Small wafer makers and research lines slice silicon, silicon carbide and sapphire in lots of a few dozen. The sawn rim is sharp and chips in every later step. Automatic edge machines are too large and too dear for such lots. They need a hand-loaded wafer edge grinder: an operator lays in one blank, shuts the doors and takes out a wafer with a rounded rim and a true flat.

It stands in a clean workroom, runs two shifts, and is rolled into place once. Water and grinding sludge must stay inside. One machine must serve all five wafer sizes.

| Need | Target or limit |
|---|---|
| Volume | 40 machines a year |
| Wafers | 50.8, 76.2, 100, 125 and 150 mm, flats to SEMI M1, 0.3 to 1.2 mm thick |
| Blanks | 0.3 mm oversize all round; diameter known within 0.1 mm |
| Edge form | two 22 degree bevels and a round tip |
| Ground diameter | within 0.02 mm |
| Output | at least 15 wafers an hour |
| Grinding speed at the rim | at least 40 m/s |
| Force on the edge | up to 50 N on a 150 mm wafer |
| Space, with all that projects | 1000 wide, 800 deep, 1900 mm high |
| Mass | at most 700 kg |
| Loading height | 850 to 1100 mm |
| Supply | 220 V single phase, 15 A |
| Water | 0.3 MPa, G1/4, at most 3 L/min |
| Air | 0.55 MPa, G1/4 |
| Drain and extraction | hoses of 32 and 50 mm |
| Room | 10 to 28 °C |
| Access | only with the wheel at rest, within 10 s of stopping; locks to ISO 14119 |
| Works cost | at most €60,000 |

## Design

**What the edge asks for**

Fifteen wafers an hour leave 240 s each. A 150 mm rim is 471 mm long. One coarse and one fine turn at 10 mm/s take 94 s, so hand loading fits and a cassette robot is not needed.

The forces are small: at most 50 N into the wafer. A 0.75 kW motor gives 1.2 N m, or 16 N along the rim of a 150 mm wheel. Stiffness and water decide the machine, not strength.

**Which part moves**

Wheel and chuck both turn about upright axes. The wafer then lies flat for loading, and water falls away from it.

The wheel could travel in both directions over a fixed chuck. That would move the column and the wheel head together, some 100 kg, on the long slide. I let the chuck travel 130 mm sideways and the wheel 40 mm up and down.

The distance between the axes then runs from 90 to 220 mm. Grinding needs 97.9 mm at the flat of the smallest wafer and 148.8 mm at the rim of the largest. At the loading position the axes stand 215 mm apart, which leaves 65 mm between the wheel and a 150 mm wafer.

**Three bays, one above the other**

Electrics beside the wet cell would need about 250 mm for drives 170 deep and their plugs. Added to a cabinet 860 wide, that breaks the 1000 mm limit. So the electrics lie on a stainless shelf above the cell, where leaks do not reach them, and air and water units lie below. The wafer comes to 980 mm, between the two.

**An iron loop inside a steel frame**

The loop from wheel to wafer must not include the cabinet. A ribbed bed of GJL-300 iron, 730 x 500 mm, carries the chuck's slide and an iron column on one plinth. A welded frame of 50 x 50 x 5 tube carries this core on four pads, and the skin and the electrics besides.

A welded bed would also need relieving and machining, and damps less. At 40 a year I cast bed and column round foam patterns, which need no core boxes and no draft. Both are roughed, stress-relieved and finished, and the joint between them is scraped.

**Slides**

Both slides use size 20 profile rails and 16 x 5 ground ball screws with 400 W servos. Rated thrust is 1400 N, far above the cut. The screw lies in a channel, 5 mm below the rail seats, which keeps the carriage top only 50 mm above them. Carriages and nut holders are milled from C45 and nickel-plated. Bellows and stainless sheets keep sludge out.

**Wheel and spindle**

A 100 mm wheel would need 7640 rpm for 40 m/s. A 150 mm wheel gives 47 m/s at 6000 rpm, the rated speed of the 0.75 kW spindle motor.

Six grooves sit at 3 mm pitch, three coarse and three fine. The widest is 1.27 mm at its mouth and takes a 1.2 mm wafer.

The motor is built into the spindle housing. Four 7006 bearings stand in two pairs, 40 mm apart. With a 30 mm shaft, 50 N bends the wheel's end by 50 x 68² x 134 / (3 x 200,000 x 39,800) = 0.0013 mm. An air-fed ring between two V-rings keeps water from the bearings. Grinding water flows down two tubes in the housing and cools it on the way to twelve jets of 0.8 mm.

**Holding and placing the blank**

An optical aligner would find each blank's centre, but it adds a camera and its software to the cost. The rim is ground true to the chuck anyway, so an offset only uses up stock. A plain nest is enough: the flat lies against a fence, and the rim meets a side stop. A blank 0.1 mm off its diameter lies 0.05 mm off centre, against 0.3 mm of stock.

Each size has its own nest and its own vacuum plate of 420 stainless. The 150 mm wafer overhangs its 143 mm plate by 3.5 mm. The wheel reaches 1.2 mm under the rim, so 2.3 mm remain on the round; where a second flat may lie, the plate is cut back to 70 mm from its axis. Three unevenly spaced screws let a plate go on one way only. With the 150 mm set fitted, the other four hang behind the service flap.

The chuck turns through a belt and a 100:1 strain wave reducer.

**Skin, doors and flap**

Skin, doors and flap are 2 mm DC01, laser-cut, folded and powder-coated; no press tools pay at this volume. Wet sheets are 304.

Two doors have guard locks that springs hold shut. In normal use they open only when the inverter's torque is safely off and a monitor finds no voltage from the wheel motor.

The open flap lies about 200 mm above the floor, where someone may kneel on it. So I load it with 800 N, 300 mm from its hinge and midway across. Each stay then takes 400 x 300 / 120 = 1000 N, and each pivot pin about 1160 N. That makes the pivot screws quenched and tempered 42CrMo4.

**Bought parts**

Rails, screws, servos, drives, bearings, reducer, rotary union, valves, locks, feet and castors are catalogue goods; the wheel is bought with its grooves made to order. Four castors of 250 kg roll the machine in, and four feet then lift it clear.

**Order of assembly**

1. Weld and coat the frame; fit feet, castors and the service plate.
2. Set the wet cell on the bed and align the chuck's slide.
3. Fit the chuck unit and its covers.
4. Build the spindle clean, fit it to the column, set the column on its dowels and bolt it down; add the nest.
5. Slide this core into the frame and bolt it from below.
6. Add shelf, side panels and roof, then both fascias; wire and pipe along the way.
7. Test earthing, leaks and interlocks.

**Check against the brief**

| Target | Verdict |
|---|---|
| 40 a year | met: no press or injection tools; the spindle housing needs a pattern and a core box |
| Five sizes, 0.3 to 1.2 mm | met for reach: 97.9 to 148.8 mm needed, 90 to 220 available. The groove's mouth leaves only 0.03 mm on each side of a 1.2 mm wafer, so that thickness is to be tested, as are the length and straightness of the ground flats |
| Blank's stock | met sideways: 0.3 mm, less 0.05 mm for a smaller radius, 0.05 mm off centre and 0.04 mm from the nest, leaves 0.16 mm. Square to the flat it also rests on the blank's width over the flat, whose tolerance has to be asked of the buyer |
| Edge form | met by the grooves as new, with 22 degree flanks and root radii of 0.1 to 0.22 mm; wear to be tested |
| Diameter within 0.02 mm | to be tested |
| 15 an hour | to be tested; it rests on 10 mm/s in the hardest material |
| 40 m/s | met: 47 m/s |
| Two shifts | not shown: the life of the spindle bearings, their grease and the seals at 6000 rpm has to be worked out before release |
| 50 N on the edge | to be tested: at a guessed friction of 0.2 the grooves alone hold 106 N, see below |
| Space | met: 866 x 693 x 1720 mm over breaker lever, drain connector and screw heads |
| 700 kg | met: about 600 kg dry |
| Loading height | met: 980 mm |
| 15 A | met: branches of 7, 4 and 1 A make 12 A |
| Water | 2 L/min intended, set by a needle valve; flow and tightness to be tested |
| Air and connections | met: G1/4 twice, stubs of 32 and 50 mm; the air regulator covers 0.05 to 0.85 MPa |
| 10 to 28 °C | to be tested: 120 W into 38 m³/h of free fan flow adds about 9 K in the electric bay |
| Rest within 10 s | to be tested; about 5 s expected while the inverter brakes. Access only at rest is missed in a power failure: the wheel coasts for longer, and the key release does not wait for it. Before any machine is sold, the release itself must keep the door locked until the longest coast, which has to be measured, is over |
| Locks to ISO 14119 | designed for, with a key release for power failure; to be tested |
| €60,000 | not costed; the plain nest, catalogue slides, foam patterns and folded sheet serve it, but parts and hours have yet to be priced and added up |

Weak spots:

- The 150 mm plate needs 2 x 50 / (0.2 x 0.06) = 8330 mm² of grooves. The factor of 2 allows for the guessed friction and for the wheel's 16 N along the rim. Four rings 2 mm wide would surely hold only 26 N, so the plate has six rings 6 mm wide, with 8880 mm². Over such a groove a 0.3 mm silicon wafer sags by 0.06 x 6⁴ / (384 x 130,000 x 0.00225) = 0.0007 mm. At 60 kPa the plate pulls with about 530 N if only its grooves count, and 700 N if all the area inside the outer ring does. At a friction of 0.2 that holds 106 to 140 N. The plate must still hold 50 N in the test before release. Smaller wafers hold less and need a gentler feed.
- The slide's full stroke serves the smallest plate. The 150 mm plate would meet the wheel 8.5 mm past mid-stroke, and only the controller prevents it, once the axes are homed. This stays open: a safe way to home, and a check that the plate fitted is the one in the recipe, have to be worked out before release.
- The 800 N knee gives about 515 MPa in each pivot pin. The same knee at one end of the flap could double that and bend the pin, so the flap is no step. Before release, its pivots and stays must be made strong enough for that knee too. This need is missed: how the flap shares such a knee between its two sides has to be worked out, and from that the pins, the stays and their screws.

Two changes are not in the model yet: it still has the flap's weaker pivots and stays, and it lacks a key release that keeps the door locked until the wheel has stopped. Nor does it show a safe way to home or a check of the plate fitted.

design.py (build123d, millimetres) builds the pieces and their assembly, and ends with product, the parts list, where each made piece names the folder of its shop programs. Its other words: bodies: what moves as one, the first standing still; joins: how the copies of a body hold; joints: a tree, each at 0 in the pose drawn; stops: copies that meet at the end of a range; loops: pins that close a linkage; couples: gears, screws, belts and cables; cables: drawn only; order: each copy with the way it comes from, and how far; show: about six seconds of the product at work; along: threaded on before the wire is fixed; slings: cloth or cord fast to two bodies; in_place: wound, tied or threaded where it sits; yearly: how many are made in a year; spec: the ratings, loads, sizes and flows of such a product; drives: what moves each axis; tools: tool points with their payload; unit: two parts of one bought reducer or screw; harnesses: wires and cables with their ends, holds and runs, cut to length. Part 1 of 8:

FILE: design.py
"""Hand-loaded NC edge grinder for wafers of 2 to 6 inch."""

import math
from collections import namedtuple

from build123d import *


UP, DOWN, RIGHT, LEFT, BACK, FORE = (0, 0, 1), (0, 0, -1), (1, 0, 0), (-1, 0, 0), (0, 1, 0), (0, -1, 0)
SIDES = (-1, 1)
CUT = Mode.SUBTRACT
CLEAR = {3: 3.4, 4: 4.5, 5: 5.5, 6: 6.6, 8: 9, 12: 13.5}  # clearance holes
COUNTERBORE = {4: (8, 4.5), 5: (10, 5.5), 6: (11, 6.5), 8: (15, 9)}
PITCH = {3: 0.5, 4: 0.7, 5: 0.8, 6: 1, 8: 1.25, 10: 1, 12: 1.75, 16: 2, 20: 1.5}  # M10 and M20 are the fine threads of fittings and glands
RUN_OUT = 3  # pitches of core hole under a blind thread
DRAFT = 1.5
DIAMOND_PRESS, DIAMOND_PLAY = 0.02, 0.03  # a diamond pin's p6 shank over its H7 hole, and its head under it
DIAMOND_LAND, DIAMOND_WAIST = 0.25, 0.7  # widths of its head, in diameters

# Cabinet
WIDTH, DEPTH, HEIGHT = 860, 630, 1715
SKIRT_Z = 122  # lower edge of the skin
SKIN = 2
EDGE_R = 40
ROLL_X, ROLL_Z = WIDTH / 2 - EDGE_R, HEIGHT - EDGE_R
FASCIA_D, MITRE_GAP = 49, 0.4
SEAM_Y = DEPTH / 2 - FASCIA_D
PANEL_FLANGE = 50
SHIM = (10, 5.3, 1)  # folded sheets stand this far off the welded frame, and are packed at each screw
OPENING_W = 662
DOORWAY_Z = (655, 1415)
FLAPWAY_Z = (180, 565)
REVEAL_D, REVEAL_T = 47, 3
GAP = 2
DOOR_T = 20
DOOR_W, DOOR_H = (OPENING_W - 3 * GAP) / 2, DOORWAY_Z[1] - DOORWAY_Z[0] - 2 * GAP
DOOR_X, DOOR_Z = (DOOR_W + GAP) / 2, sum(DOORWAY_Z) / 2
FLAP_W, FLAP_H, FLAP_Z = OPENING_W - 2 * GAP, FLAPWAY_Z[1] - FLAPWAY_Z[0] - 2 * GAP, sum(FLAPWAY_Z) / 2
WINDOW_W, WINDOW_H, WINDOW_R, WINDOW_OFF = 213, 535, 25, 22.5
PANE_T, PANE_LAP, PANE_R, PANE_HOLE, STUD_FLANGE = 5, 24, 6, 6, 1  # a pane seats on its studs' flanges
PANE_TAPE = (6, 1.5)  # width and free height
SPONGE, SEAL_PRESS = (6, 10), 0.4  # a strip 14 high as it is fitted, and how far a seal is drawn into what presses it
PANE_W, PANE_H = WINDOW_W + 2 * PANE_LAP, WINDOW_H + 2 * PANE_LAP
DRIP_L, DRIP_FLANGE, DRIP_REACH, DRIP_SLOPE, DRIP_R, DRIP_Z = DOOR_W - 4 * SKIN, 16, 38, 20, 4, 741
APRON_L, APRON_REACH, APRON_SLOPE, APRON_RISE, WIPER = OPENING_W - 6, 21, 10, 2.5, (60, 9, 33)  # rise: over the tray's rim; wiper: length, and its edges up the slope
HANDLE_L, HANDLE_W, HANDLE_T = 145, 44, 3
GRIP_L, GRIP_W, GRIP_D = 106, 24, 8
HANDLE_STUDS = 128
DOOR_HANDLE, FLAP_HANDLE = (-126, -5), 132  # from the middle of the right door and of the flap
PIVOT_IN, PIVOT_D, PIVOT_PIN, PIVOT_SLEEVE = 16, 10, 6, 10
SLEEVE_D, SLEEVE_BORE, PIVOT_EDGE = 14, 8, 0.5
PIVOT_PLATE_W, PIVOT_PLATE_T, PIVOT_PLATE_D = 32, 6, REVEAL_D - 2
PIVOT_TIP, PIVOT_STEPS = -13, ((PIVOT_PIN - 0.1, 0.5), (8, 7), (6.2, REVEAL_T + PIVOT_PLATE_T), (13, 13))  # pin, M8, relief, head
PIVOT_LEAD, PIVOT_SLOT = 0.8, (1.6, 2)
PIVOT_PLAY = 1  # end play of a door or the flap between its reveals, before coating
DOOR_SWING, FLAP_SWING = 115, 90
STAY_R, STAY_W, STAY_T, STAY_ANGLE, STAY_X = 120, 40, 6, 13, 319
STAY_RIB = ((12, 8), (STAY_R, 20), (355, 12))  # its edge from the flap's pivot: up the flap, and into the cabinet
BRACE_W, BRACE_H, BRACE_WALL, BRACE_R, BRACE_UP = 40, 20, 2, 3, 268  # the tube across the flap
STAY_SCREW, STAY_WASHER, STAY_SPRING = 8, (16, 8.4, 1.6), (16, 8.4, 0.5)
LINK_W, LINK_T, LINK_SLOT = 18, 4, SLEEVE_BORE + 0.2  # the doors' stays
LINK_PINS = ((100, 12), (135, 39))  # on door and reveal: from the door's pivot, and behind the fascia's face
LINK_LUG_L, LINK_LUG_W, LINK_DROP = 32, 16, 16  # the lugs end this far under the top reveal
LINK_SHOULDER, LINK_THREAD, LINK_WASHER, LINK_SPRING = 8, 9.5, (12, 6.4, 1.6), (12, 6.4, 0.5)  # screw, nylon washer and wave washer
LINK_SPRING_ROOM = 0.8  # the wave washer's fitted height
MEETING_SEAL = (12, GAP + SEAL_PRESS, 0.5)  # width, height and wall of a strip that is 2.8 high when free
DOORWAY_SEAL = (10, 4)  # width, and its lap on the reveal
STRIKE_L, STRIKE_W, STRIKE_T, STRIKE_X, STRIKE_Z = 90, 24, 12, 55, 1393
MAGNET_X, CATCH_BAR_T = 28, 3
MAGNET_L = REVEAL_D - CATCH_BAR_T - SKIN - STRIKE_T
LOCK_X, LOCK_L, LOCK_H, LOCK_T, LOCK_HOLES, LOCK_SEAT = 78, 72, 30, 22, 56, 13  # the doors' guard locks
BOLT_D, BOLT_SPAN, BOLT_Z, BOLT_TRAVEL = 5, (-5, 5.5), 14, 7.5
TONGUE_W, TONGUE_T, TONGUE_HOLES, TONGUE_PLAY = 13, 3, 22, 2
LOCK_LEAD_X, LOCK_LEAD_Z = 150, 6.5
LOCK_LEAD_D = REVEAL_D - CATCH_BAR_T - LOCK_LEAD_Z
REVEAL_PASSES = [s * x for x in (LOCK_LEAD_X, LOCK_X) for s in SIDES]  # for the locks' leads and their release cables
RELEASES_AT, RELEASE_L, BOWDEN_D = [(-180, z) for z in (1520, 1560)], 40, 5  # y and height of the locks' auxiliary releases in the left panel
CATCH_W, CATCH_T, FLAP_STRIKE_Z = 48, 1.5, 545
CATCH_SCREWS = [(s * 17, -29) for s in SIDES]

# Controls: x and height on the front fascia
SCREEN_AT, SCREEN_W, SCREEN_H, SCREEN_PROUD = (157.5, 1539), 203, 147, 5
SCREEN_CUT, GLASS, GLASS_UP = (192, 138), (189, 126), 5.5
GLASS_ROOM = 1  # between the glass and its bezel
SCREEN_CLIPS, SCREEN_D, SCREEN_SOCKETS = 80, 34, ((72, -29, 9, 8), (40, -45, 12, 9))  # sockets: supply and bus
BREAKER_AT, BREAKER_CUT, BREAKER_PROUD = (-271, 1540), (40, 50), 16
BREAKER_D, LEVER_AT, LEVER_SWING = 68, (0, -6, 66), 70
MAIN_BREAKER = (35.6, 85, BREAKER_D, 45, 44, 2)
LAMP_AT, STOP_AT, KEY_AT = [(295, 1539 + k * 56) for k in (1, 0, -1)]
BUTTONS_AT = [(348.5, 750 + k * 45) for k in (1, 0, -1)]
PANEL_HOLE, STOP_TRAVEL, BUTTON_TRAVEL, KEY_TURN = 22.3, 4, 2, 90
LAMP_L, KEY_L, STOP_L, LAMP_PINS, KEY_PINS = 38, 42, 47, (-4.5, 4.5), (-5.5, 0, 5.5)  # behind the fascia
BUTTON_PINS = [(6, 3.5 * k - 7, -32) for k in range(5)]
FAN_Y, FAN_Z, FAN_SIZE, FAN_T, FAN_HOLES, FAN_BORE = -166, 1597, 60, 25, 50, 57

# Rear fascia, seen from behind: x, height, width, height of each opening
UPPER_HATCH, MIDDLE_HATCH, LOWER_HATCH, COVER_LAP = (30, 1548, 620, 200), (-120, 900, 440, 560), (110, 295, 400, 200), 22
REAR_HATCHES = (UPPER_HATCH, LOWER_HATCH, MIDDLE_HATCH)
ROOF_HATCH = (0, -100, 680, 200)  # x and y in the roof: the way to the breaker, filter, controls and upper fascia screws
CLINCH = {4: (5.4, 7.9, 2), 6: (8.7, 11, 4)}  # self-clinching nuts: hole, body and height
CONTACT_WASHER, EARTHING_SCREWS = (8, 4.3, 0.5), (2, 3)  # under the middle screws; its teeth cut through a cover's paint and earth it
MAINS_AT, EXHAUST_AT = (-335, 1475), (0, 1250)
INLETS_AT, INLET_L = [(x, 186) for x in (-180, -240)], 28  # air, water
DRAIN_X, DRAIN_Y, DRAIN_Z, DRAIN_D, EXHAUST_D = 230, 165, 380, 32, 50

# Frame
TUBE, TUBE_WALL, TUBE_R = 50, 5, 7.5
POST_X, POST_Y = 395, SEAM_Y - SKIN - SHIM[2] - TUBE / 2
FOOT_X, FOOT_Y, FOOT_D, FOOT_H = 385, 265, 85, 22
FOOT_HEX_Z, FOOT_STUD = FOOT_H + 14, 100  # the stud winds 36 up into the sill, and the castors take over at 23
FOOT_PLATE_Z, PLATE_T = 115, 12
SILL_Z = FOOT_PLATE_Z + PLATE_T + TUBE / 2
POST_L = 1530
POST_Z = SILL_Z + TUBE / 2 + POST_L / 2
BED_RAIL_Z, TOP_RAIL_Z = 433, POST_Z + POST_L / 2 - TUBE / 2
INNER_X, INNER_Y = POST_X - TUBE / 2, POST_Y - TUBE / 2
SIDE_SCREWS, ROOF_SCREWS = (-700, -235, 235, 700), (-300, 0, 300)
BRACKET_Z, BRACKET_HOLES = 642, 30  # from the posts' middle
CASTOR_X, CASTOR_Y, CASTOR_H, CASTOR_WHEEL, CASTOR_TRAIL = 268, 250, 92, 65, 33
CASTOR_HOLES = (62, 50)
CASTOR_HEADINGS = (-28, -60, 150, -120)

# Bed and wet cell
BED_Z = BED_RAIL_Z + TUBE / 2 + PLATE_T
BED_L, BED_W, BED_H, BED_DECK, BED_WALL, BED_RIB = 730, 500, 170, 40, 20, 16
BED_RIB_X, BED_LUG, PLINTH_DECKS = 120, 35, (45, 65, 65)
CAST_R, PAD_H = 10, 4  # corners of cast rooms; how far a machined pad stands proud
BED_PORT, BED_EARTH = (320, 545), (270, 530)  # in the rear wall: x and height over the floor
PORT_SIZE, BED_STUD = (50, 60), (7, 12)  # stud: in the iron and proud of it
BED_BOLT_X, BED_BOLT_Y = 315, 192
TABLE_Z = BED_Z + BED_H
PLINTH_L, PLINTH_W, PLINTH_H, PLINTH_R = 680, 200, 60, 4
WAYS_Z = TABLE_Z + PLINTH_H
WET, CELL_W, CELL_D, TRAY_H, LINER_LAP = 1.5, 732, 532, 60, 20
COLLAR_L, COLLAR_W, COLLAR_H = PLINTH_L + 6, PLINTH_W + 6, 46  # its rim lies under the floor of the sensors' rebate
COLLAR_JOINT = 10  # depth of the sealant between collar and plinth
TRAY_SCREWS, HOSE_Z = (560, 470), TABLE_Z - 55
LEVEL_AT, LEVEL_D, LEVEL_L = (270, TABLE_Z + 25), 12, 16  # the level switch in the tray's rear wall
LEAD_SEAL, LEAD_SEAL_DEPTH = (20, 5.4, 12), 30  # shuts the bed's hole round the sensors' leads
SHELF_Z, SHELF_LIP, SHELF_SCREW = 1420, 35, 22

# Slides: x runs along the travel from the carriage's mid position, z up from the rail seats
Slide = namedtuple("Slide", "stroke rail end")  # travel each way, rail length, end of the channel
X_SLIDE, Z_SLIDE = Slide(65, 340, 219), Slide(20, 280, 260)  # the Z channel runs out at the column's top, so that its servo draws out upward
CARRIAGE_L, CARRIAGE_W, CARRIAGE_T = 200, 238, 20
RAIL_SPAN, RAIL_PITCH, RAIL_W, RAIL_H, RAIL_SINK = 130, 60, 20, 17.5, 8.5  # size 20 profile rail
BLOCK_SPAN, BLOCK_L, BLOCK_W, BLOCK_H, BLOCK_HOLES, BLOCK_NIPPLE = 110, 77.5, 44, 30, (36, 32), 23.5
CARRIAGE_TOP = BLOCK_H + CARRIAGE_T
CHANNEL_W, CHANNEL_D, WELL_D, CHANNEL_R = 84, 30, 40, 8
SCREW_H, LEAD, OVERRUN = -5, 5, 20  # 16 x 5 ball screw
NUT_FACE, NUT_L, NUT_FLANGE, NUT_PCD, NUT_ANGLES = -65, 50, 10, 38, (0, 45, 135, 180, 225, 315)
HOLDER_T, HOLDER_W, HOLDER_Y, HOLDER_HOLES, HOLDER_BORE = 30, 76, (-22, BLOCK_H - SCREW_H), 50, 28.5
GREASE_PORT, GREASE_BORE = (20, 8), 3  # between two of the nut's screws
SUPPORT_HOLES, SUPPORT_EAR = 46, 35  # BK12 and BF12 supports
MOTOR_OFF = 95  # servo flange from the screw's shoulder
COUPLING_OFF, CLAMP_SCREWS, CLAMP_OFF = 38, (4.5, 35.5), 11  # coupling from the screw's shoulder; its clamp screws along it and off its axis
BRACKET_T, BRACKET_L, BRACKET_W, BRACKET_TOP, BRACKET_R = 15, 45, CHANNEL_W - 6, BLOCK_H - 3, 2
BRACKET_BORE, BRACKET_SEAT = 36, 4
BUFFER_D, BUFFER_BORE, BUFFER_H, BUFFER_Y, BUFFER_PIN = 18, 11.6, 14, 32.5, (12, 35)  # on a hardened pin, which bears the servo's peak thrust
DATUM_H, DATUM_W = 3, 10  # edges that the master rail and its blocks are set against
DATUM_Y = (RAIL_SPAN + BLOCK_W) / 2
LANE_Y, LANE_D, LEAD_Y, LEAD_CLIP, LEAD_HOLE = -78, 8, -83, 10.5, (197, -72)  # rebate for the sensors and their leads
SENSOR_Y, SENSOR_TAIL, SENSOR_H = -94, 5, 8
DOG_L, DOG_W, DOG_H, DOG_HOLES = 30, 10, BLOCK_H + LANE_D - SENSOR_H - 1, 18
BELLOWS_L, BELLOWS_W, BELLOWS_FOLD, BELLOWS_DROP, BELLOWS_FLANGE = 120, 242, 15, 20, 1.5
BELLOWS_SCREWS, BELLOWS_FRAME_W = [(55 * k, 43.5) for k in range(-2, 3)], 13
END_X, END_T, END_HOLES = CARRIAGE_L / 2 + BELLOWS_L, 15, 140
EDGE_SCREWS = 120
Servo = namedtuple("Servo", "square pcd hole pilot rise flange shaft reach length sockets")  # sockets: power, encoder and brake, from the flange
X_SERVO, Z_SERVO = Servo(60, 70, 5.5, 50, 3, 7.5, 14, 30, 100, (55, 76)), Servo(60, 70, 5.5, 50, 3, 7.5, 14, 30, 136, (75, 111, 93))
CHUCK_SERVO = Servo(40, 46, 4.5, 30, 2.5, 5, 8, 25, 82, (45, 66))
SOCKET_H, SOCKET_MOUTH = 9, 2

# Column and wheel head: the column's heights from its seat on the plinth, the head's from the wheel's middle plane
WHEEL_X, WAFER_Z, HEAD_REACH, HEAD_RISE = -65, 980, 100, 165
COLUMN_X = WHEEL_X - HEAD_REACH - CARRIAGE_TOP
COLUMN_D, COLUMN_TOE, COLUMN_FOOT, COLUMN_WALL, COLUMN_FACE = 125, 83, 30, 16, 62
COLUMN_MID = WAFER_Z + HEAD_RISE - WAYS_Z
COLUMN_H = COLUMN_MID + END_X + END_T
COLUMN_BOLTS = [(x, s * y) for x, y in ((-98, 60), (45, 75)) for s in SIDES]
COLUMN_DOWEL, COLUMN_DOWEL_SEAT, COLUMN_DOWELS = (8, 40), 14, [(45, s * 40) for s in SIDES]
COLUMN_DOWEL_DEPTHS = (COLUMN_FOOT, 18)  # the diamond pin's hole is blind, so that no water runs down its reliefs to the scraped seat
COLUMN_PORT, HAND_HOLE = (-90, COLUMN_H - 72), (50, 130, COLUMN_H - 97)  # hand hole: width, height and middle
GUARD_GAP, GUARD_LIP = 3, 10  # round the edges of the Z bellows
GUARD_SCREWS = {s: [(x, s * PLINTH_W / 2, COLUMN_MID + z) for x in (-100, -45) for z in (-224, 0, 224)] for s in SIDES}
COLUMN_COVER_Z, COLUMN_COVER_SCREWS = (440, COLUMN_H - 4), [(-COLUMN_D, y, z) for y in (-92, 92) for z in (452, 560, 668)]
COLUMN_CAP_W, COLUMN_CAP_SCREWS = 144, [(i * 42 - COLUMN_D / 2, j * 58, COLUMN_H) for i in SIDES for j in SIDES]
WHEEL_D, WHEEL_T, WHEEL_BORE, FLANGE_D, FLANGE_T = 150, 20, 30, 70, 9
EDGE_RADII, BEVEL = (0.1, 0.16, 0.22), 22  # for wafers to 0.4, to 0.6 and to 1.2 thick
GROOVE_PITCH, GROOVE_DEPTH = 3, 1.2
GROOVES = [((k + 0.5 - len(EDGE_RADII)) * GROOVE_PITCH, r) for k, r in enumerate(2 * EDGE_RADII)]  # height and root radius: three coarse, then three fine
Bearing = namedtuple("Bearing", "bore outer width ball balls")
HEAD_BEARING, CHUCK_BEARING = Bearing(30, 55, 13, 7.2, 16), Bearing(25, 47, 12, 6.4, 15)  # 7006 and 7005
BEARING_NIP = 0.15  # gap under a cap's flange for each bearing that it clamps; a bearing is up to 0.12 narrow
COLLAR_Z, SEAL_COLLAR = (22, 52), 38
V_RING_SEAT, V_RING_W, V_RING_BODY, V_RING_GROOVE = SEAL_COLLAR - 1, 6, 4.7, 5  # for a V-38A: its seat, its fitted width, and the widths of its body and groove
NOSE_D, NOSE_PCD, COVER_Z, NOSE_Z, AIR_RING_Z = 100, 84, 24, 30, (33, 41)
NOSE_FLAT, PURGE_Z, PURGE_BORE, AIR_RING_D, LABYRINTH = NOSE_D / 2 - 2, sum(AIR_RING_Z) / 2, 3, 56, (FLANGE_D - 8, FLANGE_D + 2, 3)
NOSE_GROOVE, PULLER_GROOVE = (59.8, 67.8, 2), (FLANGE_D - 6, 4, 8)  # for an O-ring 60 x 3; in the outer flinger
FLINGER_RECESS = (FLANGE_D - 6, 4)  # inside the outer flinger's rim: diameter and depth
SHAFT_TIP, SHAFT_SOCKET, SOCKET_DRILL = -31, 8, 11
BEARINGS_Z, SPACER_L = 55, 40
SPACER_Z = BEARINGS_Z + 2 * HEAD_BEARING.width
HEAD_NUT_Z = SPACER_Z + SPACER_L + 2 * HEAD_BEARING.width
STACK_Z, STACK_L, STATOR_D, ROTOR_BORE = 185, 50, 80, 26
HOUSING_SQ, HOUSING_Z, CORNER = 110, (53, 265), 43
HOUSING_BORES = ((HEAD_BEARING.outer, HEAD_NUT_Z), (49, HEAD_NUT_Z + 8), (STATOR_D - 3, STACK_Z), (STATOR_D, HOUSING_Z[1]))
TOP_CAP_T, TOP_CAP_PCD, STATOR_LEAD, END_TURNS = 10, 94, (20, -20), 20
TOP_CAP_SPIGOT, TOP_CAP_SEAL, HEAD_EARTH = 5, (STATOR_D + 5.2, 1.5), (-CORNER, -CORNER, HOUSING_Z[1])  # seal: the recess for an O-ring 80 x 2
HEAD_FOOT_T, HEAD_SCREWS = 20, [(u, s * 66) for u in (-55, 0, 55) for s in SIDES]
HEAD_FOOT_L, HEAD_FOOT_W, HEAD_WEB, SPOT_FACE = 140, 160, 50, 18
HEAD_DOWEL, HEAD_DOWELS = (8, 30), [(s * 27.5, s * 66) for s in SIDES]  # they bring the head back square when it has been off
HOOD_R, HOOD_Z, HOOD_WINDOW, HOOD_SEAM, HOOD_PORT, HOOD_NOTCH = 90, -30, (32, 24), 0.3, 16, 17  # window: half angle, top; the spray from the cut strikes the band beside it
HOOD_SCREWS = [(x, s * y) for x, y in ((-CORNER, CORNER), (29, 49)) for s in SIDES]
NOZZLE_D, NOZZLE_SEAT, NOZZLE_DROP, NOZZLE_REACH, NOZZLE_L, NOZZLE_R, NOZZLE_BEND, WATER_WAY = 6, 8, 12, 28, 72, 12, 60, 5
JET_D, JET_AIM, NOZZLE_PLUG, WATER_TUBE_L = 0.8, 3, 8, 196
NOZZLE_SEAL = (8.5, 2)  # the recess for an O-ring 6 x 1.5

# Chuck unit: heights from the X carriage's top
X_MID, CHUCK_OFF = 105, -15
CHUCK_X = X_MID + CHUCK_OFF
CHUCK_TOP = WAFER_Z - WAYS_Z - CARRIAGE_TOP
CASE_W, CASE_H, CASE_STEP, CASE_FOOT = 104, 85, 56, 12
CASE_SCREWS, CASE_DOWEL = (BLOCK_SPAN, 124), (6, 20)
CASE_ENDS, CASE_FOOT_W, CASE_TUNNEL, CASE_SHOULDER, CASE_WINDOW, REDUCER_PILOT = (-CASE_W / 2, 100), 140, 66, 48, (57, 24, 20), 64
REDUCER_PCD, OUTPUT_PCD, INPUT_PCD, OUTPUT_Z, INPUT_Z = 74, 40, 25.5, CASE_H + 20, CASE_H - 35.5  # size 17 hollow reducer
OUTPUT_PILOT = (29, 2.5)
HOME_ANGLE, HOME_Z, HOME_R, HOME_L = 60, 120, 20, 45  # the chuck's home sensor
REDUCTION, BELT_PITCH, BELT_W, BELT_Z, TEETH, BELT_SPAN = 100, 3, 9, 39, (40, 30), 75
TOOTH_GAP, PULLEY_Z = (1.9, 1.2), (-12, 1.5)  # HTD 3M: width and depth
MOTOR_PLATE_T, MOTOR_PLATE_X, MOTOR_PLATE_R, MOTOR_PLATE_HOLES, MOTOR_SLOT = 6, (-24, 25), 3, (26, 84), 9
BELL_PCD, BELL_FLANGE, NECK_D, NECK_Z, SEAL_CAP_PCD, SEAL_CAP_T = 104, 8, 70, 172, 58, 12
CHUCK_BEARINGS_Z, SHAFT_TAIL, SHAFT_Z, SHAFT_HEAD_Z, CHUCK_SPIGOT = 146, 16, (33, 214), 188, 34
KEY_Z, VACUUM_BORE, UNION_PORT = OUTPUT_Z + 11, 5, (26, 0, 11)
UNION_GAP, UNION_FORK_Z = 4, 19  # the belt is changed through the gap under the union
Size = namedtuple("Size", "wafer flat chuck chord rings reliefs groove", defaults=[(), 2])  # wafer and its flat to SEMI M1; chuck plate, its flat from the axis, its vacuum rings, its further flats, the width of its rings
SECONDARY_FLATS = (-45, -90, -135, 180)  # from the primary flat, to SEMI M1
SIZES = {  # by inches; each plate clears the wheel at a secondary flat, the 6 inch plate also at a primary flat of 65
    2: Size(50.8, 15.9, 44, 20.5, (33,)),
    3: Size(76.2, 22.2, 69, 33, (33, 58)),
    4: Size(100, 32.5, 93, 43.5, (33, 56, 79)),
    5: Size(125, 42.5, 116, 55, (33, 68, 103)),
    6: Size(150, 57.5, 143, 64, (41, 56, 71, 86, 101, 116), [(70, angle) for angle in SECONDARY_FLATS], 6),  # at a guessed friction of 0.2 its rings' area holds a wafer against 50 N, which is to be tested
}
FITTED, WAFER_T = SIZES[6], 0.675
CHUCK_RIM, CHUCK_HUB, CHUCK_ROOT, CHUCK_RECESS = 7, (40, -12), 2, 3  # hub: diameter, and where it meets the plate
CHUCK_PCD, CHUCK_SCREW_ANGLES = 17, (0, 125, 235)  # uneven, so that a plate's flat goes on one way only
CHUCK_GROOVE, RING_DEPTH, SPOKE_DEPTH, CHUCK_SPOKES = 2, 0.8, 0.7, (60, 180, 300)  # vacuum grooves: width of the round-bottomed spokes, depths, and the spokes' angles
SKIRT_BORE, SKIRT_GROOVE, SKIRT_PLAY = CHUCK_SPIGOT + 0.3, (CHUCK_SPIGOT + 3.2, 14, 16.7), 0.2  # groove: for an O-ring 34 x 2; play: under the chuck plate's hub
ROOT_R = 0.5  # inside corners of hardened and ground pieces
SHAFT_GROOVE, KEYWAY, KEY_SINK, HUB_KEYWAY = (24.8, 30.2, 1.5), (16, 5), 3, 2.3  # O-ring 25 x 2; key to DIN 6885
COVER_H, COVER_Y, COVER_GLAND = 150, CARRIAGE_W / 2 + 2 * WET, (CHUCK_OFF + BELT_SPAN, 118)
LID_Z, LID_WINDOW, LID_R, LID_EDGES, LID_DRIP = 81, (198, 90), 10, (-73, 67), 14  # the cover's two lids: their windows, and their knee and top from its middle
LID_STUDS = [(i * 112, j * 58, 0) for i in (-1, 0, 1) for j in (-1, 0, 1) if i or j]
LID_TAPE, LID_GAP = (6, 3), STUD_FLANGE + SHIM[2]  # width and free height; a lid seats on a washer at each stud
BLANK_STOCK = 0.3  # what the wheel takes off a sliced blank's rim and flat
NEST_T, NEST_RISE, NEST_ARM, NEST_RELIEF = 10, 4, 15, 0.5  # relief: degrees that the side stop falls away from the X travel
NEST_DOWELS, NEST_DOWEL_D, NEST_DOWEL_DEPTH, NEST_PLAY, NEST_SLOT = 110, 6, 12, 0.02, 2  # one dowel stands in a hole, the other in a slot that points at it
STAND_W, STAND_WAIST, STAND_HEAD, STAND_R = NEST_DOWELS + 16, 100, 20, 10
X_LOAD = X_SLIDE.stroke - 5  # the load position, 3 short of the limit switch
NEST_X = X_MID + END_X + END_T / 2 - CHUCK_X - X_LOAD  # its screw, from the chuck's axis at the load position

# Rack for the change parts, behind the flap: x and height over the front bed rail's middle
RACK_W, RACK_Z, RACK_NOTCH, RACK_SCREWS = 620, (-TUBE / 2, 124), (80, 85), 390  # notch for the flap's catch: width and floor
RACKED_PLATES = {2: (15, 52), 3: (-50, 52), 4: (-140, 52), 5: (-255, 52)}
RACKED_NESTS = {(3, 2): (258, 112), (5, 4): (115, 112)}  # two hang on each thumb screw

# Electric bay and service bay: x and height on each plate
PANEL_Y, PANEL_W, PANEL_H, PANEL_T, PANEL_STUDS = -80, 700, 228, 2.5, (-300, -100, 100, 300)
Drive = namedtuple("Drive", "x width height depth sockets")  # sockets in its front: x, y, width, height
SERVO_SOCKETS = {"motor": (0, -53, 15, 21), "encoder": (0, -18, 9, 18), "bus in": (0, 34, 9, 12), "bus out": (0, 56, 9, 12)}
CHUCK_DRIVE = Drive(225, 40, 168, 135, {**SERVO_SOCKETS, "home": (0, 12, 11, 13)})
X_DRIVE, Z_DRIVE = (Drive(x, 40, 168, 170, {**SERVO_SOCKETS, "brake": (0, 10, 11, 9)}) for x in (275, 325))
INVERTER = Drive(160, 72, 143, 138, {"motor": (0, -35, 15, 31), "bus in": (-20, 40, 9, 12), "bus out": (10, 40, 9, 12)})
DRIVES_Z, DRIVE_MAINS, DRIVE_LOGIC = 136, (9, 60), (-11, 60)  # sockets in the underside: x and depth
DIN_X, DIN_Z, DIN_L, DIN_H = -94, 124, 370, 7.5
PANEL_PORT, BUS_PORT = (-45, 44), (50, 10)  # under the controller and in its front
TERMINALS_AT, TERMINAL_RAIL_L, TERMINALS, EARTH_TERMINALS = (-25, 110), 190, 26, 8  # on the shelf
BRIDGES = ((1, 5), (6, 4), (10, 3), (13, 4))  # first terminal and ways
FILTER_AT, FILTER_L, FILTER_HOLES, FILTER_TABS = (-170, -200), 84, 114, (14, 20)  # tabs: pitch and height
BOARD_AT, BOARD_L, BOARD_W, BOARD_T, BOARD_R, BOARD_LIFT, BOARD_HOLE = (210, 127), 250, 70, 1.6, 2, 10, 3.2
BOARD_HOLES = [(x, s * 19) for x in (-118, -40, 40, 118) for s in SIDES]
DUCT_WALL, DUCT_PITCH, DUCT_SLOT, DUCT_Y, FIELD_DUCT_Y, UPPER_DUCT_Z, RISERS_X = 1.5, 15, 10, 22, 220, 214, (-105, 315)
TRUNK_X, TRUNK_Z = 324, (720, 1290)  # duct down the liner's back
MAINS_PASS, FEED_PASS, BUS_PASS, FRONT_PASS = (-75, 29), (30, 29), (250, 23), (285, 29)  # grommets in the mounting plate: x and height over the shelf
SPINDLE_ENTRY, Z_ENTRY, CONDUIT_ENTRY, SENSOR_ENTRY = (-160, 228), (-325, 235), (-225, 240), (-219, -LEAD_Y)  # glands in the shelf
CONDUIT_D, CONDUIT_Z, CONDUIT_SEAL = 19, 1320, 11.2  # the seal in its glands closes on both cables
BAR_X, BAR_Y, BAR_H, BAR_W, BAR_FOOT, BAR_STUDS = (-335, -138), 166, 88, 28, 25, ((-300, 191), (-195, 191))  # the motor cables' screens are clamped to it
BRAID_CLAMP_W, BRAID_CLAMP_T, BRAID_CLAMP_EAR = 12, 0.8, 11  # ear: from the cable to the screw
CONDUIT_CLIPS = [(X_MID + COVER_GLAND[0], 1230, UP), *((x, CONDUIT_Z, RIGHT) for x in (80, -30, -140))]  # on the liner
SHELF_EARTH, PLATE_EARTH, CEILING_EARTH, LUG_T, MOUNT_H = (41, 190), (135, 22), (-45, -170), 1, 6
PLATE_STUD_IN = 30
SERVICE_Y, SERVICE_W, SERVICE_H, SERVICE_STUDS = -60, 680, 220, (-240, 0, 240)
PAN_W, PAN_D, PAN_H, PAN_SCREWS = 730, 470, 30, (680, 430)
PAN_TOP = FOOT_PLATE_Z + PLATE_T + WET
SERVICES = {  # x, height and width
    "filter": (-290, 160, 40), "air switch": (-215, 160, 32), "vacuum valve": (-80, 160, 22), "ejector": (-5, 160, 36), "vacuum switch": (128, 160, 32), "separator": (205, 160, 40),
    "purge": (-205, 40, 40), "throttle": (-78, 40, 26), "release valve": (-15, 40, 22), "water valve": (130, 40, 38), "needle": (202, 40, 26), "flow": (272, 64, 32),
}
HOSE_D, HOSE_BORE, HOSE_GRIP, FITTING_D, FITTING_REACH, FITTING_RISE = 6, 4, 12, 12, 18, 20  # push-in fittings for PU tube
PORT_UP, PORT_OUT, PORT_PROUD = 12, 14, 8
UPPER_PORTS, LOWER_PORTS = (SERVICES[name][1] + PORT_UP for name in ("filter", "purge"))
TEES, TEE_LUG = {"air tee": Location((-140, UPPER_PORTS)), "purge tee": Location((-140, LOWER_PORTS), 180), "vacuum tee": Location((62, UPPER_PORTS))}, 12
HOSE_PASSES = {"purge": (-260, LOWER_PORTS), "separator": (262, UPPER_PORTS), "flow": (324, LOWER_PORTS), "water valve": (75, LOWER_PORTS)}
BULKHEADS_X, BULKHEAD_Z, BULKHEAD_OFF = (-20, 10, 40), 1100, 12  # in the liner's back: water, purge air, vacuum
SERVICE_HOLES, SERVICE_EAR = 52, 2.5
VALVE_LEAD, VALVE_PASS, SWITCH_PASS, SERVICE_LOOM_Z = (-9, 39, 40), (-32, 39), (0, -50), 135  # where a lead leaves its unit and passes the plate
SWITCH_LEAD, SWITCH_DEPTHS, VALVES = -31, {"air switch": 30, "vacuum switch": 30, "flow": 46}, ("vacuum valve", "release valve", "water valve")
ON_SERVICE_PLATE = {name: Location((x, z), 180 * (name == "flow")) for name, (x, z, _) in SERVICES.items()}
SERVICE_PASSES = {name: tuple((ON_SERVICE_PLATE[name] * Pos(p)).position)[:2] for names, p in ((SWITCH_DEPTHS, SWITCH_PASS), (VALVES, VALVE_PASS)) for name in names}
SERVICE_GROMMETS = [*SERVICE_PASSES.values(), *HOSE_PASSES.values()]


# ---------------------------------------------------------------- features


def span(size, middle=0):
    return middle - size / 2, middle + size / 2


def polar(r, angle):
    return r * math.cos(math.radians(angle)), r * math.sin(math.radians(angle))


def circle(pcd, n, z=0, start=0):
    return [(*polar(pcd / 2, start + 360 * k / n), z) for k in range(n)]


def corners(dx, dy, z=0, x=0, y=0):
    return [(x + i * dx / 2, y + j * dy / 2, z) for i in SIDES for j in SIDES]


def at(point, way=UP):
    """A place whose z axis points along way."""
    return Plane(point, x_dir=UP if way[0] and way[1] else BACK if way[0] else RIGHT, z_dir=way).location


def block(x, y, z, mode=Mode.ADD, r=0, along=Axis.Z):
    """A box between three spans, with the edges along one axis rounded."""
    box = Solid.make_box(*(abs(b - a) for a, b in (x, y, z)), Plane((min(x), min(y), min(z))))
    add(box.fillet(r, box.edges().filter_by(along)) if r else box, mode=mode)


def rods(d, length, points, way=UP, mode=Mode.ADD):
    with Locations(*[at(p, way) for p in points]):
        Cylinder(d / 2, length, align=(Align.CENTER, Align.CENTER, Align.MIN), mode=mode)


def drill(d, depth, points, way=DOWN):
    rods(d, depth, points, way, CUT)


def pointed(d, depth, points, way=DOWN):
    """Blind holes that end in the drill's point."""
    with Locations(*[at(p, way) for p in points]):
        turned((0, 0), (d, 0), (d, depth), (0, depth + 0.3 * d), mode=CUT)


def counterbore(m, depth, points, way=DOWN):
    drill(CLEAR[m], depth, points, way)
    drill(*COUNTERBORE[m], points, way)


def tap(m, depth, points, way=DOWN):
    """Blind threads, each with its core hole running on."""
    drill(m, depth, points, way)
    drill(round(m - PITCH[m], 1), depth + RUN_OUT * PITCH[m], points, way)


def clinch_holes(m, depth, points, way=DOWN):
    drill(CLINCH[m][0], depth, points, way)


def cored(x, y, z):
    """A cast room with all its corners rounded."""
    box = Solid.make_box(*(abs(b - a) for a, b in (x, y, z)), Plane((min(x), min(y), min(z))))
    add(box.fillet(CAST_R, box.edges()), mode=CUT)


def rounded(*points):
    """An outline of (x, y) or (x, y, radius)."""
    face = outline(*[p[:2] for p in points])
    for x, y, r in (p for p in points if len(p) == 3):
        face = face.fillet_2d(r, [face.vertices().sort_by_distance((x, y))[0]])
    return face


def prism(sketch, z, mode=Mode.ADD, plane=Plane.XY):
    """A sketch drawn out between two heights over a plane."""
    add([Solid.extrude(plane.offset(z[0]) * face, plane.z_dir * (z[1] - z[0])) for face in sketch.faces()], mode=mode)


def outline(*points):
    return Face(Wire.make_polygon(points))


def hexagon(flats, z, mode=Mode.ADD):
    prism(outline(*circle(flats / math.cos(math.pi / 6), 6)), z, mode)


def slot(length, width, turn=0, x=0, y=0):
    with BuildSketch(mode=Mode.PRIVATE) as shape:
        with Locations((x, y)):
            SlotOverall(length, width, rotation=turn)
    return shape.sketch


def turned(*profile, mode=Mode.ADD):
    """A closed profile of (diameter, height) revolved about z."""
    add(Solid.revolve(outline(*[(d / 2, 0, z) for d, z in profile]), 360, Axis.Z), mode=mode)


def stepped(start, *steps, bore=0, edge=0, mode=Mode.ADD):
    """Rounds on the z axis from start, each (diameter, height where it ends); edge chamfers both ends."""
    heights = [start, *(z for _, z in steps)]
    rim = [p for (d, z), low in zip(steps, heights) for p in ((d, low), (d, z))]
    if edge:
        (d0, z0), (d1, z1) = rim[0], rim[-1]
        rim = [(d0 - 2 * edge, z0), (d0, z0 + edge), *rim[1:-1], (d1, z1 - edge), (d1 - 2 * edge, z1)]
    turned((bore, start), *rim, (bore, heights[-1]), mode=mode)


def rims_at(builder, *rims):
    """The round edges at these (diameter, height)."""
    return [e for e in builder.edges().filter_by(GeomType.CIRCLE) for d, z in rims if abs(2 * e.radius - d) + (e.arc_center - (0, 0, z)).length < 0.001]


def lead_in(builder, size, *rims):
    chamfer(rims_at(builder, *rims), size)


def root_radii(builder, *roots):
    for d, z, r in roots:
        fillet(rims_at(builder, (d, z)), r)


def folded(t, *path):
    """Section of a sheet with square bends of inside radius t; the metal lies left of the path."""
    points = [Vector(*p) for p in path]
    ways = [(b - a).normalized() for a, b in zip(points, points[1:])]
    lefts = [Vector(), *(Vector(-w.Y, w.X) * t for w in ways), Vector()]
    others = [p + a + b for p, a, b in zip(points, lefts, lefts[1:])]
    face = outline(*points, *others[::-1])
    for k in range(1, len(points) - 1):
        outer, inner = (points[k], others[k]) if ways[k - 1].cross(ways[k]).Z > 0 else (others[k], points[k])
        for corner, r in ((inner, t), (outer, 2 * t)):
            face = face.fillet_2d(r, [face.vertices().sort_by_distance(corner)[0]])
    return face


def pan(w, d, h, t):
    """A sheet on z = 0 with four flanges up to h (down, if negative), relieved and closed for welding at the corners."""
    way = 1 if h > 0 else -1
    for plane, size, other in ((Plane.XZ, w, d), (Plane.YZ, d, w)):
        prism(folded(t, *[(-size / 2, h), (-size / 2, 0), (size / 2, 0), (size / 2, h)][::way]), span(other - 4 * t), plane=plane)
    for s in SIDES:
        block((s * w / 2, s * (w / 2 - t)), span(d - 2 * t - 0.4), (way * 2.5 * t, h))
        block(span(w - 2 * t - 0.4), (s * d / 2, s * (d / 2 - t)), (way * 2.5 * t, h))


def sloped_lip(t, length, reach, slope, flange=DRIP_FLANGE):
    """A flange on z = 0 that runs along -y, and a lip that leaves it toward -z at a slope."""
    knee = Vector(-flange, 0)
    inner, tip = knee + (t * math.tan(math.radians(45 - slope / 2)), -t), knee + polar(reach, -90 - slope)
    section = rounded((0, 0), (knee.X, knee.Y, 2 * t), *[(p.X, p.Y) for p in (tip, tip + polar(t, -slope))], (inner.X, inner.Y, t), (0, -t))
    with BuildPart() as lip:
        prism(section, span(length), plane=Plane.YZ)
        fillet([e for e in lip.edges() if abs(e.length - t) < 0.01 and e.center().Z < tip.Y], DRIP_R)
    return lip.part


def edge_form(r, depth):
    """Section of a wafer's edge: a round tip at the origin between two bevels that open along x."""
    x, y = r + polar(r, 90 + BEVEL)[0], polar(r, 90 + BEVEL)[1]
    mouth = y + (depth - x) * math.tan(math.radians(BEVEL))
    flanks = Wire.make_polygon([(x, y), (depth, mouth), (depth, -mouth), (x, -y)], close=False)
    return Face(Wire([*flanks.edges(), Edge.make_three_point_arc((x, -y), (0, 0), (x, y))]))


def square_tube(length):
    block(span(TUBE), span(TUBE), span(length), r=TUBE_R)
    block(span(TUBE - 2 * TUBE_WALL), span(TUBE - 2 * TUBE_WALL), span(length), CUT, r=TUBE_R - TUBE_WALL)


def pipe(d, bore, radius, *points):
    """A tube bent through points."""
    with BuildLine(mode=Mode.PRIVATE) as line:
        FilletPolyline(*points, radius=radius)
    mouth = Plane(points[0], z_dir=Vector(points[1]) - Vector(points[0]))
    add(Solid.sweep(Face(Wire.make_circle(d / 2, mouth), [Wire.make_circle(bore / 2, mouth)]), line.wire()))


# ---------------------------------------------------------------- places of the modules

FRONT = at((0, -DEPTH / 2, 0), FORE)  # x to the right, y up, z out of the fascia
REAR = Rot(0, 0, 180) * FRONT
TOP_ROLL = Plane((0, 0, -EDGE_R), x_dir=UP, z_dir=LEFT).location
DOORS = {s: FRONT * Pos(s * DOOR_X, DOOR_Z) for s in SIDES}
FLAP = FRONT * Pos(0, FLAP_Z)
BREAKER = FRONT * Pos(*BREAKER_AT, BREAKER_PROUD - BREAKER_D)  # on its rail's face
FAN = at((WIDTH / 2, FAN_Y, FAN_Z), RIGHT)
COLUMN = Pos(COLUMN_X, 0, WAYS_Z)
COLUMN_WAYS = Plane((0, 0, COLUMN_MID), x_dir=UP, z_dir=RIGHT).location
X_WAYS, Z_WAYS = Pos(X_MID, 0, WAYS_Z), COLUMN * COLUMN_WAYS
SLIDES = ((X_WAYS, X_SLIDE), (Z_WAYS, Z_SLIDE))
HEAD = Pos(WHEEL_X, 0, WAFER_Z)
CHUCK = Pos(CHUCK_X, 0, WAYS_Z + CARRIAGE_TOP)
CHUCK_MOTOR = CHUCK * Pos(BELT_SPAN, 0, CASE_STEP + MOTOR_PLATE_T) * Rot(0, 180, 0)
SHELF = Pos(0, 0, SHELF_Z + SKIN)
PANEL = SHELF * Pos(0, PANEL_Y) * Rot(0, 0, 180) * at((0, 0, 0), FORE)
SERVICE = at((0, SERVICE_Y, PAN_TOP), FORE)
RACK = at((0, -POST_Y - TUBE / 2 - PANEL_T, BED_RAIL_Z), FORE)
CASTORS = [Pos(p) for p in corners(2 * CASTOR_X, 2 * CASTOR_Y, FOOT_PLATE_Z)]
FORKS = [c * Rot(0, 0, a) for c, a in zip(CASTORS, CASTOR_HEADINGS)]
AXLES = [f * at((CASTOR_TRAIL, 0, CASTOR_WHEEL / 2 - CASTOR_H), BACK) for f in FORKS]
PIVOT_X, FLAP_PIVOT_Z = OPENING_W / 2 - GAP - PIVOT_IN, FLAPWAY_Z[0] + GAP + PIVOT_IN
PIVOTS = [FRONT * at((s * PIVOT_X, z, -PIVOT_D), way) for s in SIDES for z, way in zip(DOORWAY_Z, (FORE, BACK))]  # on the reveal, z away from the door
PIVOTS += [FRONT * at((s * OPENING_W / 2, FLAP_PIVOT_Z, -PIVOT_D), (s, 0, 0)) for s in SIDES]
STAY_PIN = (FLAP_PIVOT_Z + polar(STAY_R, STAY_ANGLE)[0], -PIVOT_D - polar(STAY_R, STAY_ANGLE)[1])
LINK_SCREWS = {s: [at((s * (PIVOT_X - along), behind - DEPTH / 2, DOORWAY_Z[1] - LINK_DROP), DOWN) for along, behind in LINK_PINS] for s in SIDES}
LINKS = {s: Plane(eye.position, x_dir=pin.position - eye.position, z_dir=UP).location * Pos(0, 0, -LINK_WASHER[2] - LINK_T) for s, (eye, pin) in LINK_SCREWS.items()}
PANE_STUDS = [(i * (WINDOW_W + PANE_LAP) / 2, j * WINDOW_H / 6) for i in SIDES for j in (-3, -1, 1, 3)]
BREAKER_STUDS, BREAKER_RAIL_L, BREAKER_RAIL_HOLES = 126, 84, 70
SCREEN, STOP, KEY = FRONT * Pos(SCREEN_AT), FRONT * Pos(*STOP_AT, 1), FRONT * Location(KEY_AT, 45)
LOCKS = [FRONT * Pos(s * LOCK_X, STRIKE_Z, CATCH_BAR_T - REVEAL_D) for s in SIDES]
BOLTS = [lock * at((0, BOLT_SPAN[0], BOLT_Z), BACK) for lock in LOCKS]
RELEASES = [at((-WIDTH / 2, *p), LEFT) for p in RELEASES_AT]
COVER_ENTRY = CHUCK * at((BELT_SPAN, COVER_Y, COVER_GLAND[1]), BACK)
LINER_Y, SKIN_Y = CELL_D / 2 - WET, DEPTH / 2 - SKIN  # the liner's back and the fascias' inner faces
TUBE_ENTRY = CHUCK * at((CASE_WINDOW[0], COVER_Y, CASE_WINDOW[1]), BACK)
COLUMN_ENTRY = COLUMN * at((COLUMN_PORT[0], PLINTH_W / 2 + WET, COLUMN_PORT[1]), BACK)
HOME_SENSOR = CHUCK * Rot(0, 0, HOME_ANGLE) * at((HOME_R, 0, HOME_Z), RIGHT)
LEVEL_SWITCH = at((LEVEL_AT[0], LINER_Y, LEVEL_AT[1]), FORE)
APRON = at((0, WET - LINER_Y, TABLE_Z + TRAY_H + APRON_RISE - DRIP_FLANGE), BACK)
BULKHEADS = [Plane((x, LINER_Y, BULKHEAD_Z), x_dir=DOWN, z_dir=BACK).location for x in BULKHEADS_X]
PURGE_PORT, WATER_PORTS = HEAD * at((0, NOSE_FLAT, PURGE_Z), BACK), [HEAD * Pos(CORNER, s * CORNER, HOUSING_Z[1]) for s in SIDES]

Duct = namedtuple("Duct", "place length width height holes gaps")  # gaps: where fingers are broken out of the -y wall
WIRING_DUCT = Duct(SHELF * Pos(0, DUCT_Y), 690, 60, 40, (-300, 0, 300), (*RISERS_X, MAINS_PASS[0], FRONT_PASS[0]))
FIELD_DUCT = Duct(SHELF * Pos(BOARD_AT[0], FIELD_DUCT_Y), 220, 25, 40, (-100, 100), ())
UPPER_DUCT = Duct(PANEL * Pos(-sum(RISERS_X) / 2, UPPER_DUCT_Z), 450, 25, 60, (-180, 0, 180), span(RISERS_X[1] - RISERS_X[0]))
RISER_DUCTS = [Duct(PANEL * Location((-x, UPPER_DUCT_Z - 80), 90), 130, 25, 60, (-45, 45), ()) for x in RISERS_X]
TRUNK_DUCT = Duct(Plane((TRUNK_X, LINER_Y + STUD_FLANGE, sum(TRUNK_Z) / 2), x_dir=UP, z_dir=BACK).location, TRUNK_Z[1] - TRUNK_Z[0], 40, 40, (-250, 0, 250), ())

DUCTS = {"Wiring duct-1": WIRING_DUCT, "Field duct-1": FIELD_DUCT, "Upper duct-1": UPPER_DUCT, "Riser duct-1": RISER_DUCTS[0], "Riser duct-2": RISER_DUCTS[1], "Trunk duct-1": TRUNK_DUCT}

# Earth studs, masked from the paint: front, rear, the rear right post and the rear bed rail
EARTH_STUDS = [FRONT * at((-200, DOORWAY_Z[1] + REVEAL_T, -27), BACK), at((330, SKIN_Y, 1545), FORE), at((INNER_X, POST_Y, 1520), LEFT), at((BED_EARTH[0], POST_Y + TUBE / 2, BED_RAIL_Z), BACK)]
CLINCHED_EARTHS = [SHELF * Pos(SHELF_EARTH), PANEL * Pos(PLATE_EARTH)]
BOND_Y, BOND_Z, ROOF_BOND = -118, 1540, (100, 170)
BONDS = {  # a panel's stud and the frame's: the copy, the place, and the way the lug points
    **{f"{side} panel": ((f"{side} panel-1", at((s * (WIDTH / 2 - SKIN), BOND_Y, BOND_Z), (-s, 0, 0)), UP), (f"Side rail-{k}", at((s * INNER_X, BOND_Y, TOP_RAIL_Z), (-s, 0, 0)), DOWN))
       for s, side, k in ((-1, "Left", 3), (1, "Right", 4))},
    "Roof": (("Roof-1", at((*ROOF_BOND, HEIGHT - SKIN), DOWN), RIGHT), ("Roof rail-2", at((ROOF_BOND[0] + 140, INNER_Y, TOP_RAIL_Z), FORE), LEFT)),
}
BOND_STUDS = [stud for pair in BONDS.values() for stud in pair]
CEILING_NUT = at((*CEILING_EARTH, SHELF_Z), DOWN)  # it holds an earth bolt in the shelf, and the lug lies on it
HEAD_EARTH_SEATS = [HEAD * Pos(HEAD_EARTH), CEILING_NUT * Pos(0, 0, 5)]
BED_EARTH_SEAT = at((BED_EARTH[0], BED_W / 2 + PAD_H, BED_EARTH[1]), BACK)


def cover_screws(hatch, z=0):
    return [(i * (hatch[2] + COVER_LAP) / 2, j * (hatch[3] + COVER_LAP) / 2, z) for i in (-1, 0, 1) for j in SIDES]


def shoulder(slide):
    return NUT_FACE + NUT_FLANGE + slide.stroke + OVERRUN / 2


def thread_length(slide):
    return NUT_L + 2 * slide.stroke + 1.5 * OVERRUN


def on_screw(x, way=LEFT):
    """A place on a ball screw's axis, with y away from the channel's floor."""
    return Plane((x, 0, SCREW_H), x_dir=(0, way[0], 0), z_dir=way).location


def motor_place(slide):
    return on_screw(shoulder(slide) + MOTOR_OFF) * Rot(0, 0, 180)


def rail_holes(slide):
    n = slide.rail // RAIL_PITCH + 1
    return [(k - (n - 1) / 2) * RAIL_PITCH for k in range(n)]


def rail_screws(slide, z):
    return [(x, s * RAIL_SPAN / 2, z) for s in SIDES for x in rail_holes(slide)]


def block_screws(z):
    return [p for x, y, _ in corners(BLOCK_SPAN, RAIL_SPAN) for p in corners(*BLOCK_HOLES, z, x, y)]


def free_end(slide):
    return shoulder(slide) - thread_length(slide) - 4


def support_screws(slide, z):
    return [(x, s * SUPPORT_HOLES / 2, z) for x in (shoulder(slide) + 11, shoulder(slide) + 24, free_end(slide)) for s in SIDES]


def bracket_screws(z, flange=0):
    return corners(14, 58, z, flange - 30)


def buffers(slide, z):
    reach = slide.stroke + BUFFER_D / 2
    return [(NUT_FACE - HOLDER_T - reach, BUFFER_Y, z), (NUT_FACE + reach, BUFFER_Y, z)]


def buffer_seats(slide):
    return BUFFER_PIN[0], BUFFER_PIN[1] - BUFFER_H, buffers(slide, -CHANNEL_D)


def sensors(slide, z):
    return [(k * (DOG_L / 2 + slide.stroke - 2) + 8, SENSOR_Y, z - LANE_D) for k in (-1, 0, 1)]


def lead_clip_screw(slide, z):
    return slide.rail / 2 - 30, LEAD_Y - LEAD_CLIP, z - LANE_D


def end_screws(z):
    return corners(2 * END_X + END_T, END_HOLES, z)


def slide_pockets(slide):
    """Outline and depth of the screw's channel, the motor's well and the sensors' rebate."""
    start, well, edge = free_end(slide) - 20, shoulder(slide) + MOTOR_OFF - BRACKET_L - CHANNEL_R, -PLINTH_W / 2 - 15
    channel, deep = ([(x, y * CHANNEL_W / 2, CHANNEL_R) for x, y in ((a, -1), (slide.end, -1), (slide.end, 1), (a, 1))] for a in (start, well))
    first, (x, y) = sensors(slide, 0)[0][0] - 22, LEAD_HOLE
    way_out = [(x + 14, edge), (x + 14, y + 14, 7), (x - 23, y + 14, 7), (x - 23, LANE_Y, 3)] if slide is X_SLIDE else [(END_X + 2 * END_T, edge), (END_X + 2 * END_T, LANE_Y)]
    return (channel, CHANNEL_D), (deep, WELL_D), ([(first, edge), *way_out, (first, LANE_Y, 7)], LANE_D)


def slide_threads(slide):
    """Size, depth and places of the blind threads that a slide needs in its casting."""
    return [
        (5, 14, rail_screws(slide, 0)), (6, 15, end_screws(0)), (6, 15, support_screws(slide, -CHANNEL_D)),
        (6, 13, bracket_screws(-WELL_D, shoulder(slide) + MOTOR_OFF)), (3, 7, sensors(slide, 0)), (4, 8, [lead_clip_screw(slide, 0)]),
    ]


def slide_rooms(slide, stock):
    """The channel as cast, and the window for the motor's plugs."""
    if stock:
        cored((free_end(slide) - 20 + stock, slide.end - stock), span(CHANNEL_W - 2 * stock), (stock - CHANNEL_D, CHANNEL_D))
    block((shoulder(slide) + MOTOR_OFF + 35, slide.end - 8), span(60), (-95, stock), CUT, r=CAST_R)


def slide_seat(slide):
    block(span(slide.rail), (CHANNEL_W / 2 - CHANNEL_R, (RAIL_SPAN - RAIL_W) / 2), (0, DATUM_H))
    for points, depth in slide_pockets(slide):
        prism(rounded(*points), (-depth, DATUM_H), CUT)
    for threads in slide_threads(slide):
        tap(*threads)
    drill(*buffer_seats(slide))


# ---------------------------------------------------------------- standard parts


def make_cap_screw(m, length):
    head, key = {3: (5.5, 2.5), 4: (7, 3), 5: (8.5, 4), 6: (10, 5), 8: (13, 6), 12: (18, 10)}[m]
    with BuildPart() as screw:
        stepped(-length, (m, 0), (head, m), edge=m / 10)
        hexagon(key, (m / 2, m), CUT)
    return screw.part


def make_button_screw(m, length):
    with BuildPart() as screw:
        turned((0, -length), (m, -length), (m, 0), (1.9 * m, 0), (1.9 * m, 0.1 * m), (1.55 * m, 0.35 * m), (0.9 * m, 0.55 * m), (0, 0.55 * m))
        hexagon(0.6 * m, (0.15 * m, m), CUT)
    return screw.part


def make_hex_bolt(m, length, flats, head):
    with BuildPart() as bolt:
        stepped(-length, (m, 0))
        hexagon(flats, (0, head))
    return bolt.part


def make_nut(m, flats, height):
    with BuildPart() as nut:
        hexagon(flats, (0, height))
        Hole(m / 2)
    return nut.part


def make_insert_nut():
    with BuildPart() as nut:
        add(make_nut(8, 13, 6.8))
        turned((8, 6.8), (12.2, 6.8), (10.4, 9.2), (8, 9.2))
    return nut.part


def make_flange_nut(m, flats):
    with BuildPart() as nut:
        stepped(0, (2.4 * m, 1))
        hexagon(flats, (0, m))
        Hole(m / 2)
    return nut.part


def make_clinch_nut(m):
    shank, body, height = CLINCH[m]
    with BuildPart() as nut:
        stepped(-0.9, (shank, 0), (body, height), bore=m)
    return nut.part


def make_ring(d, bore, height):
    with BuildPart() as ring:
        stepped(0, (d, height), bore=bore)
    return ring.part


def make_pin(d, length):
    with BuildPart() as pin:
        stepped(0, (d, length), edge=d / 10)
    return pin.part
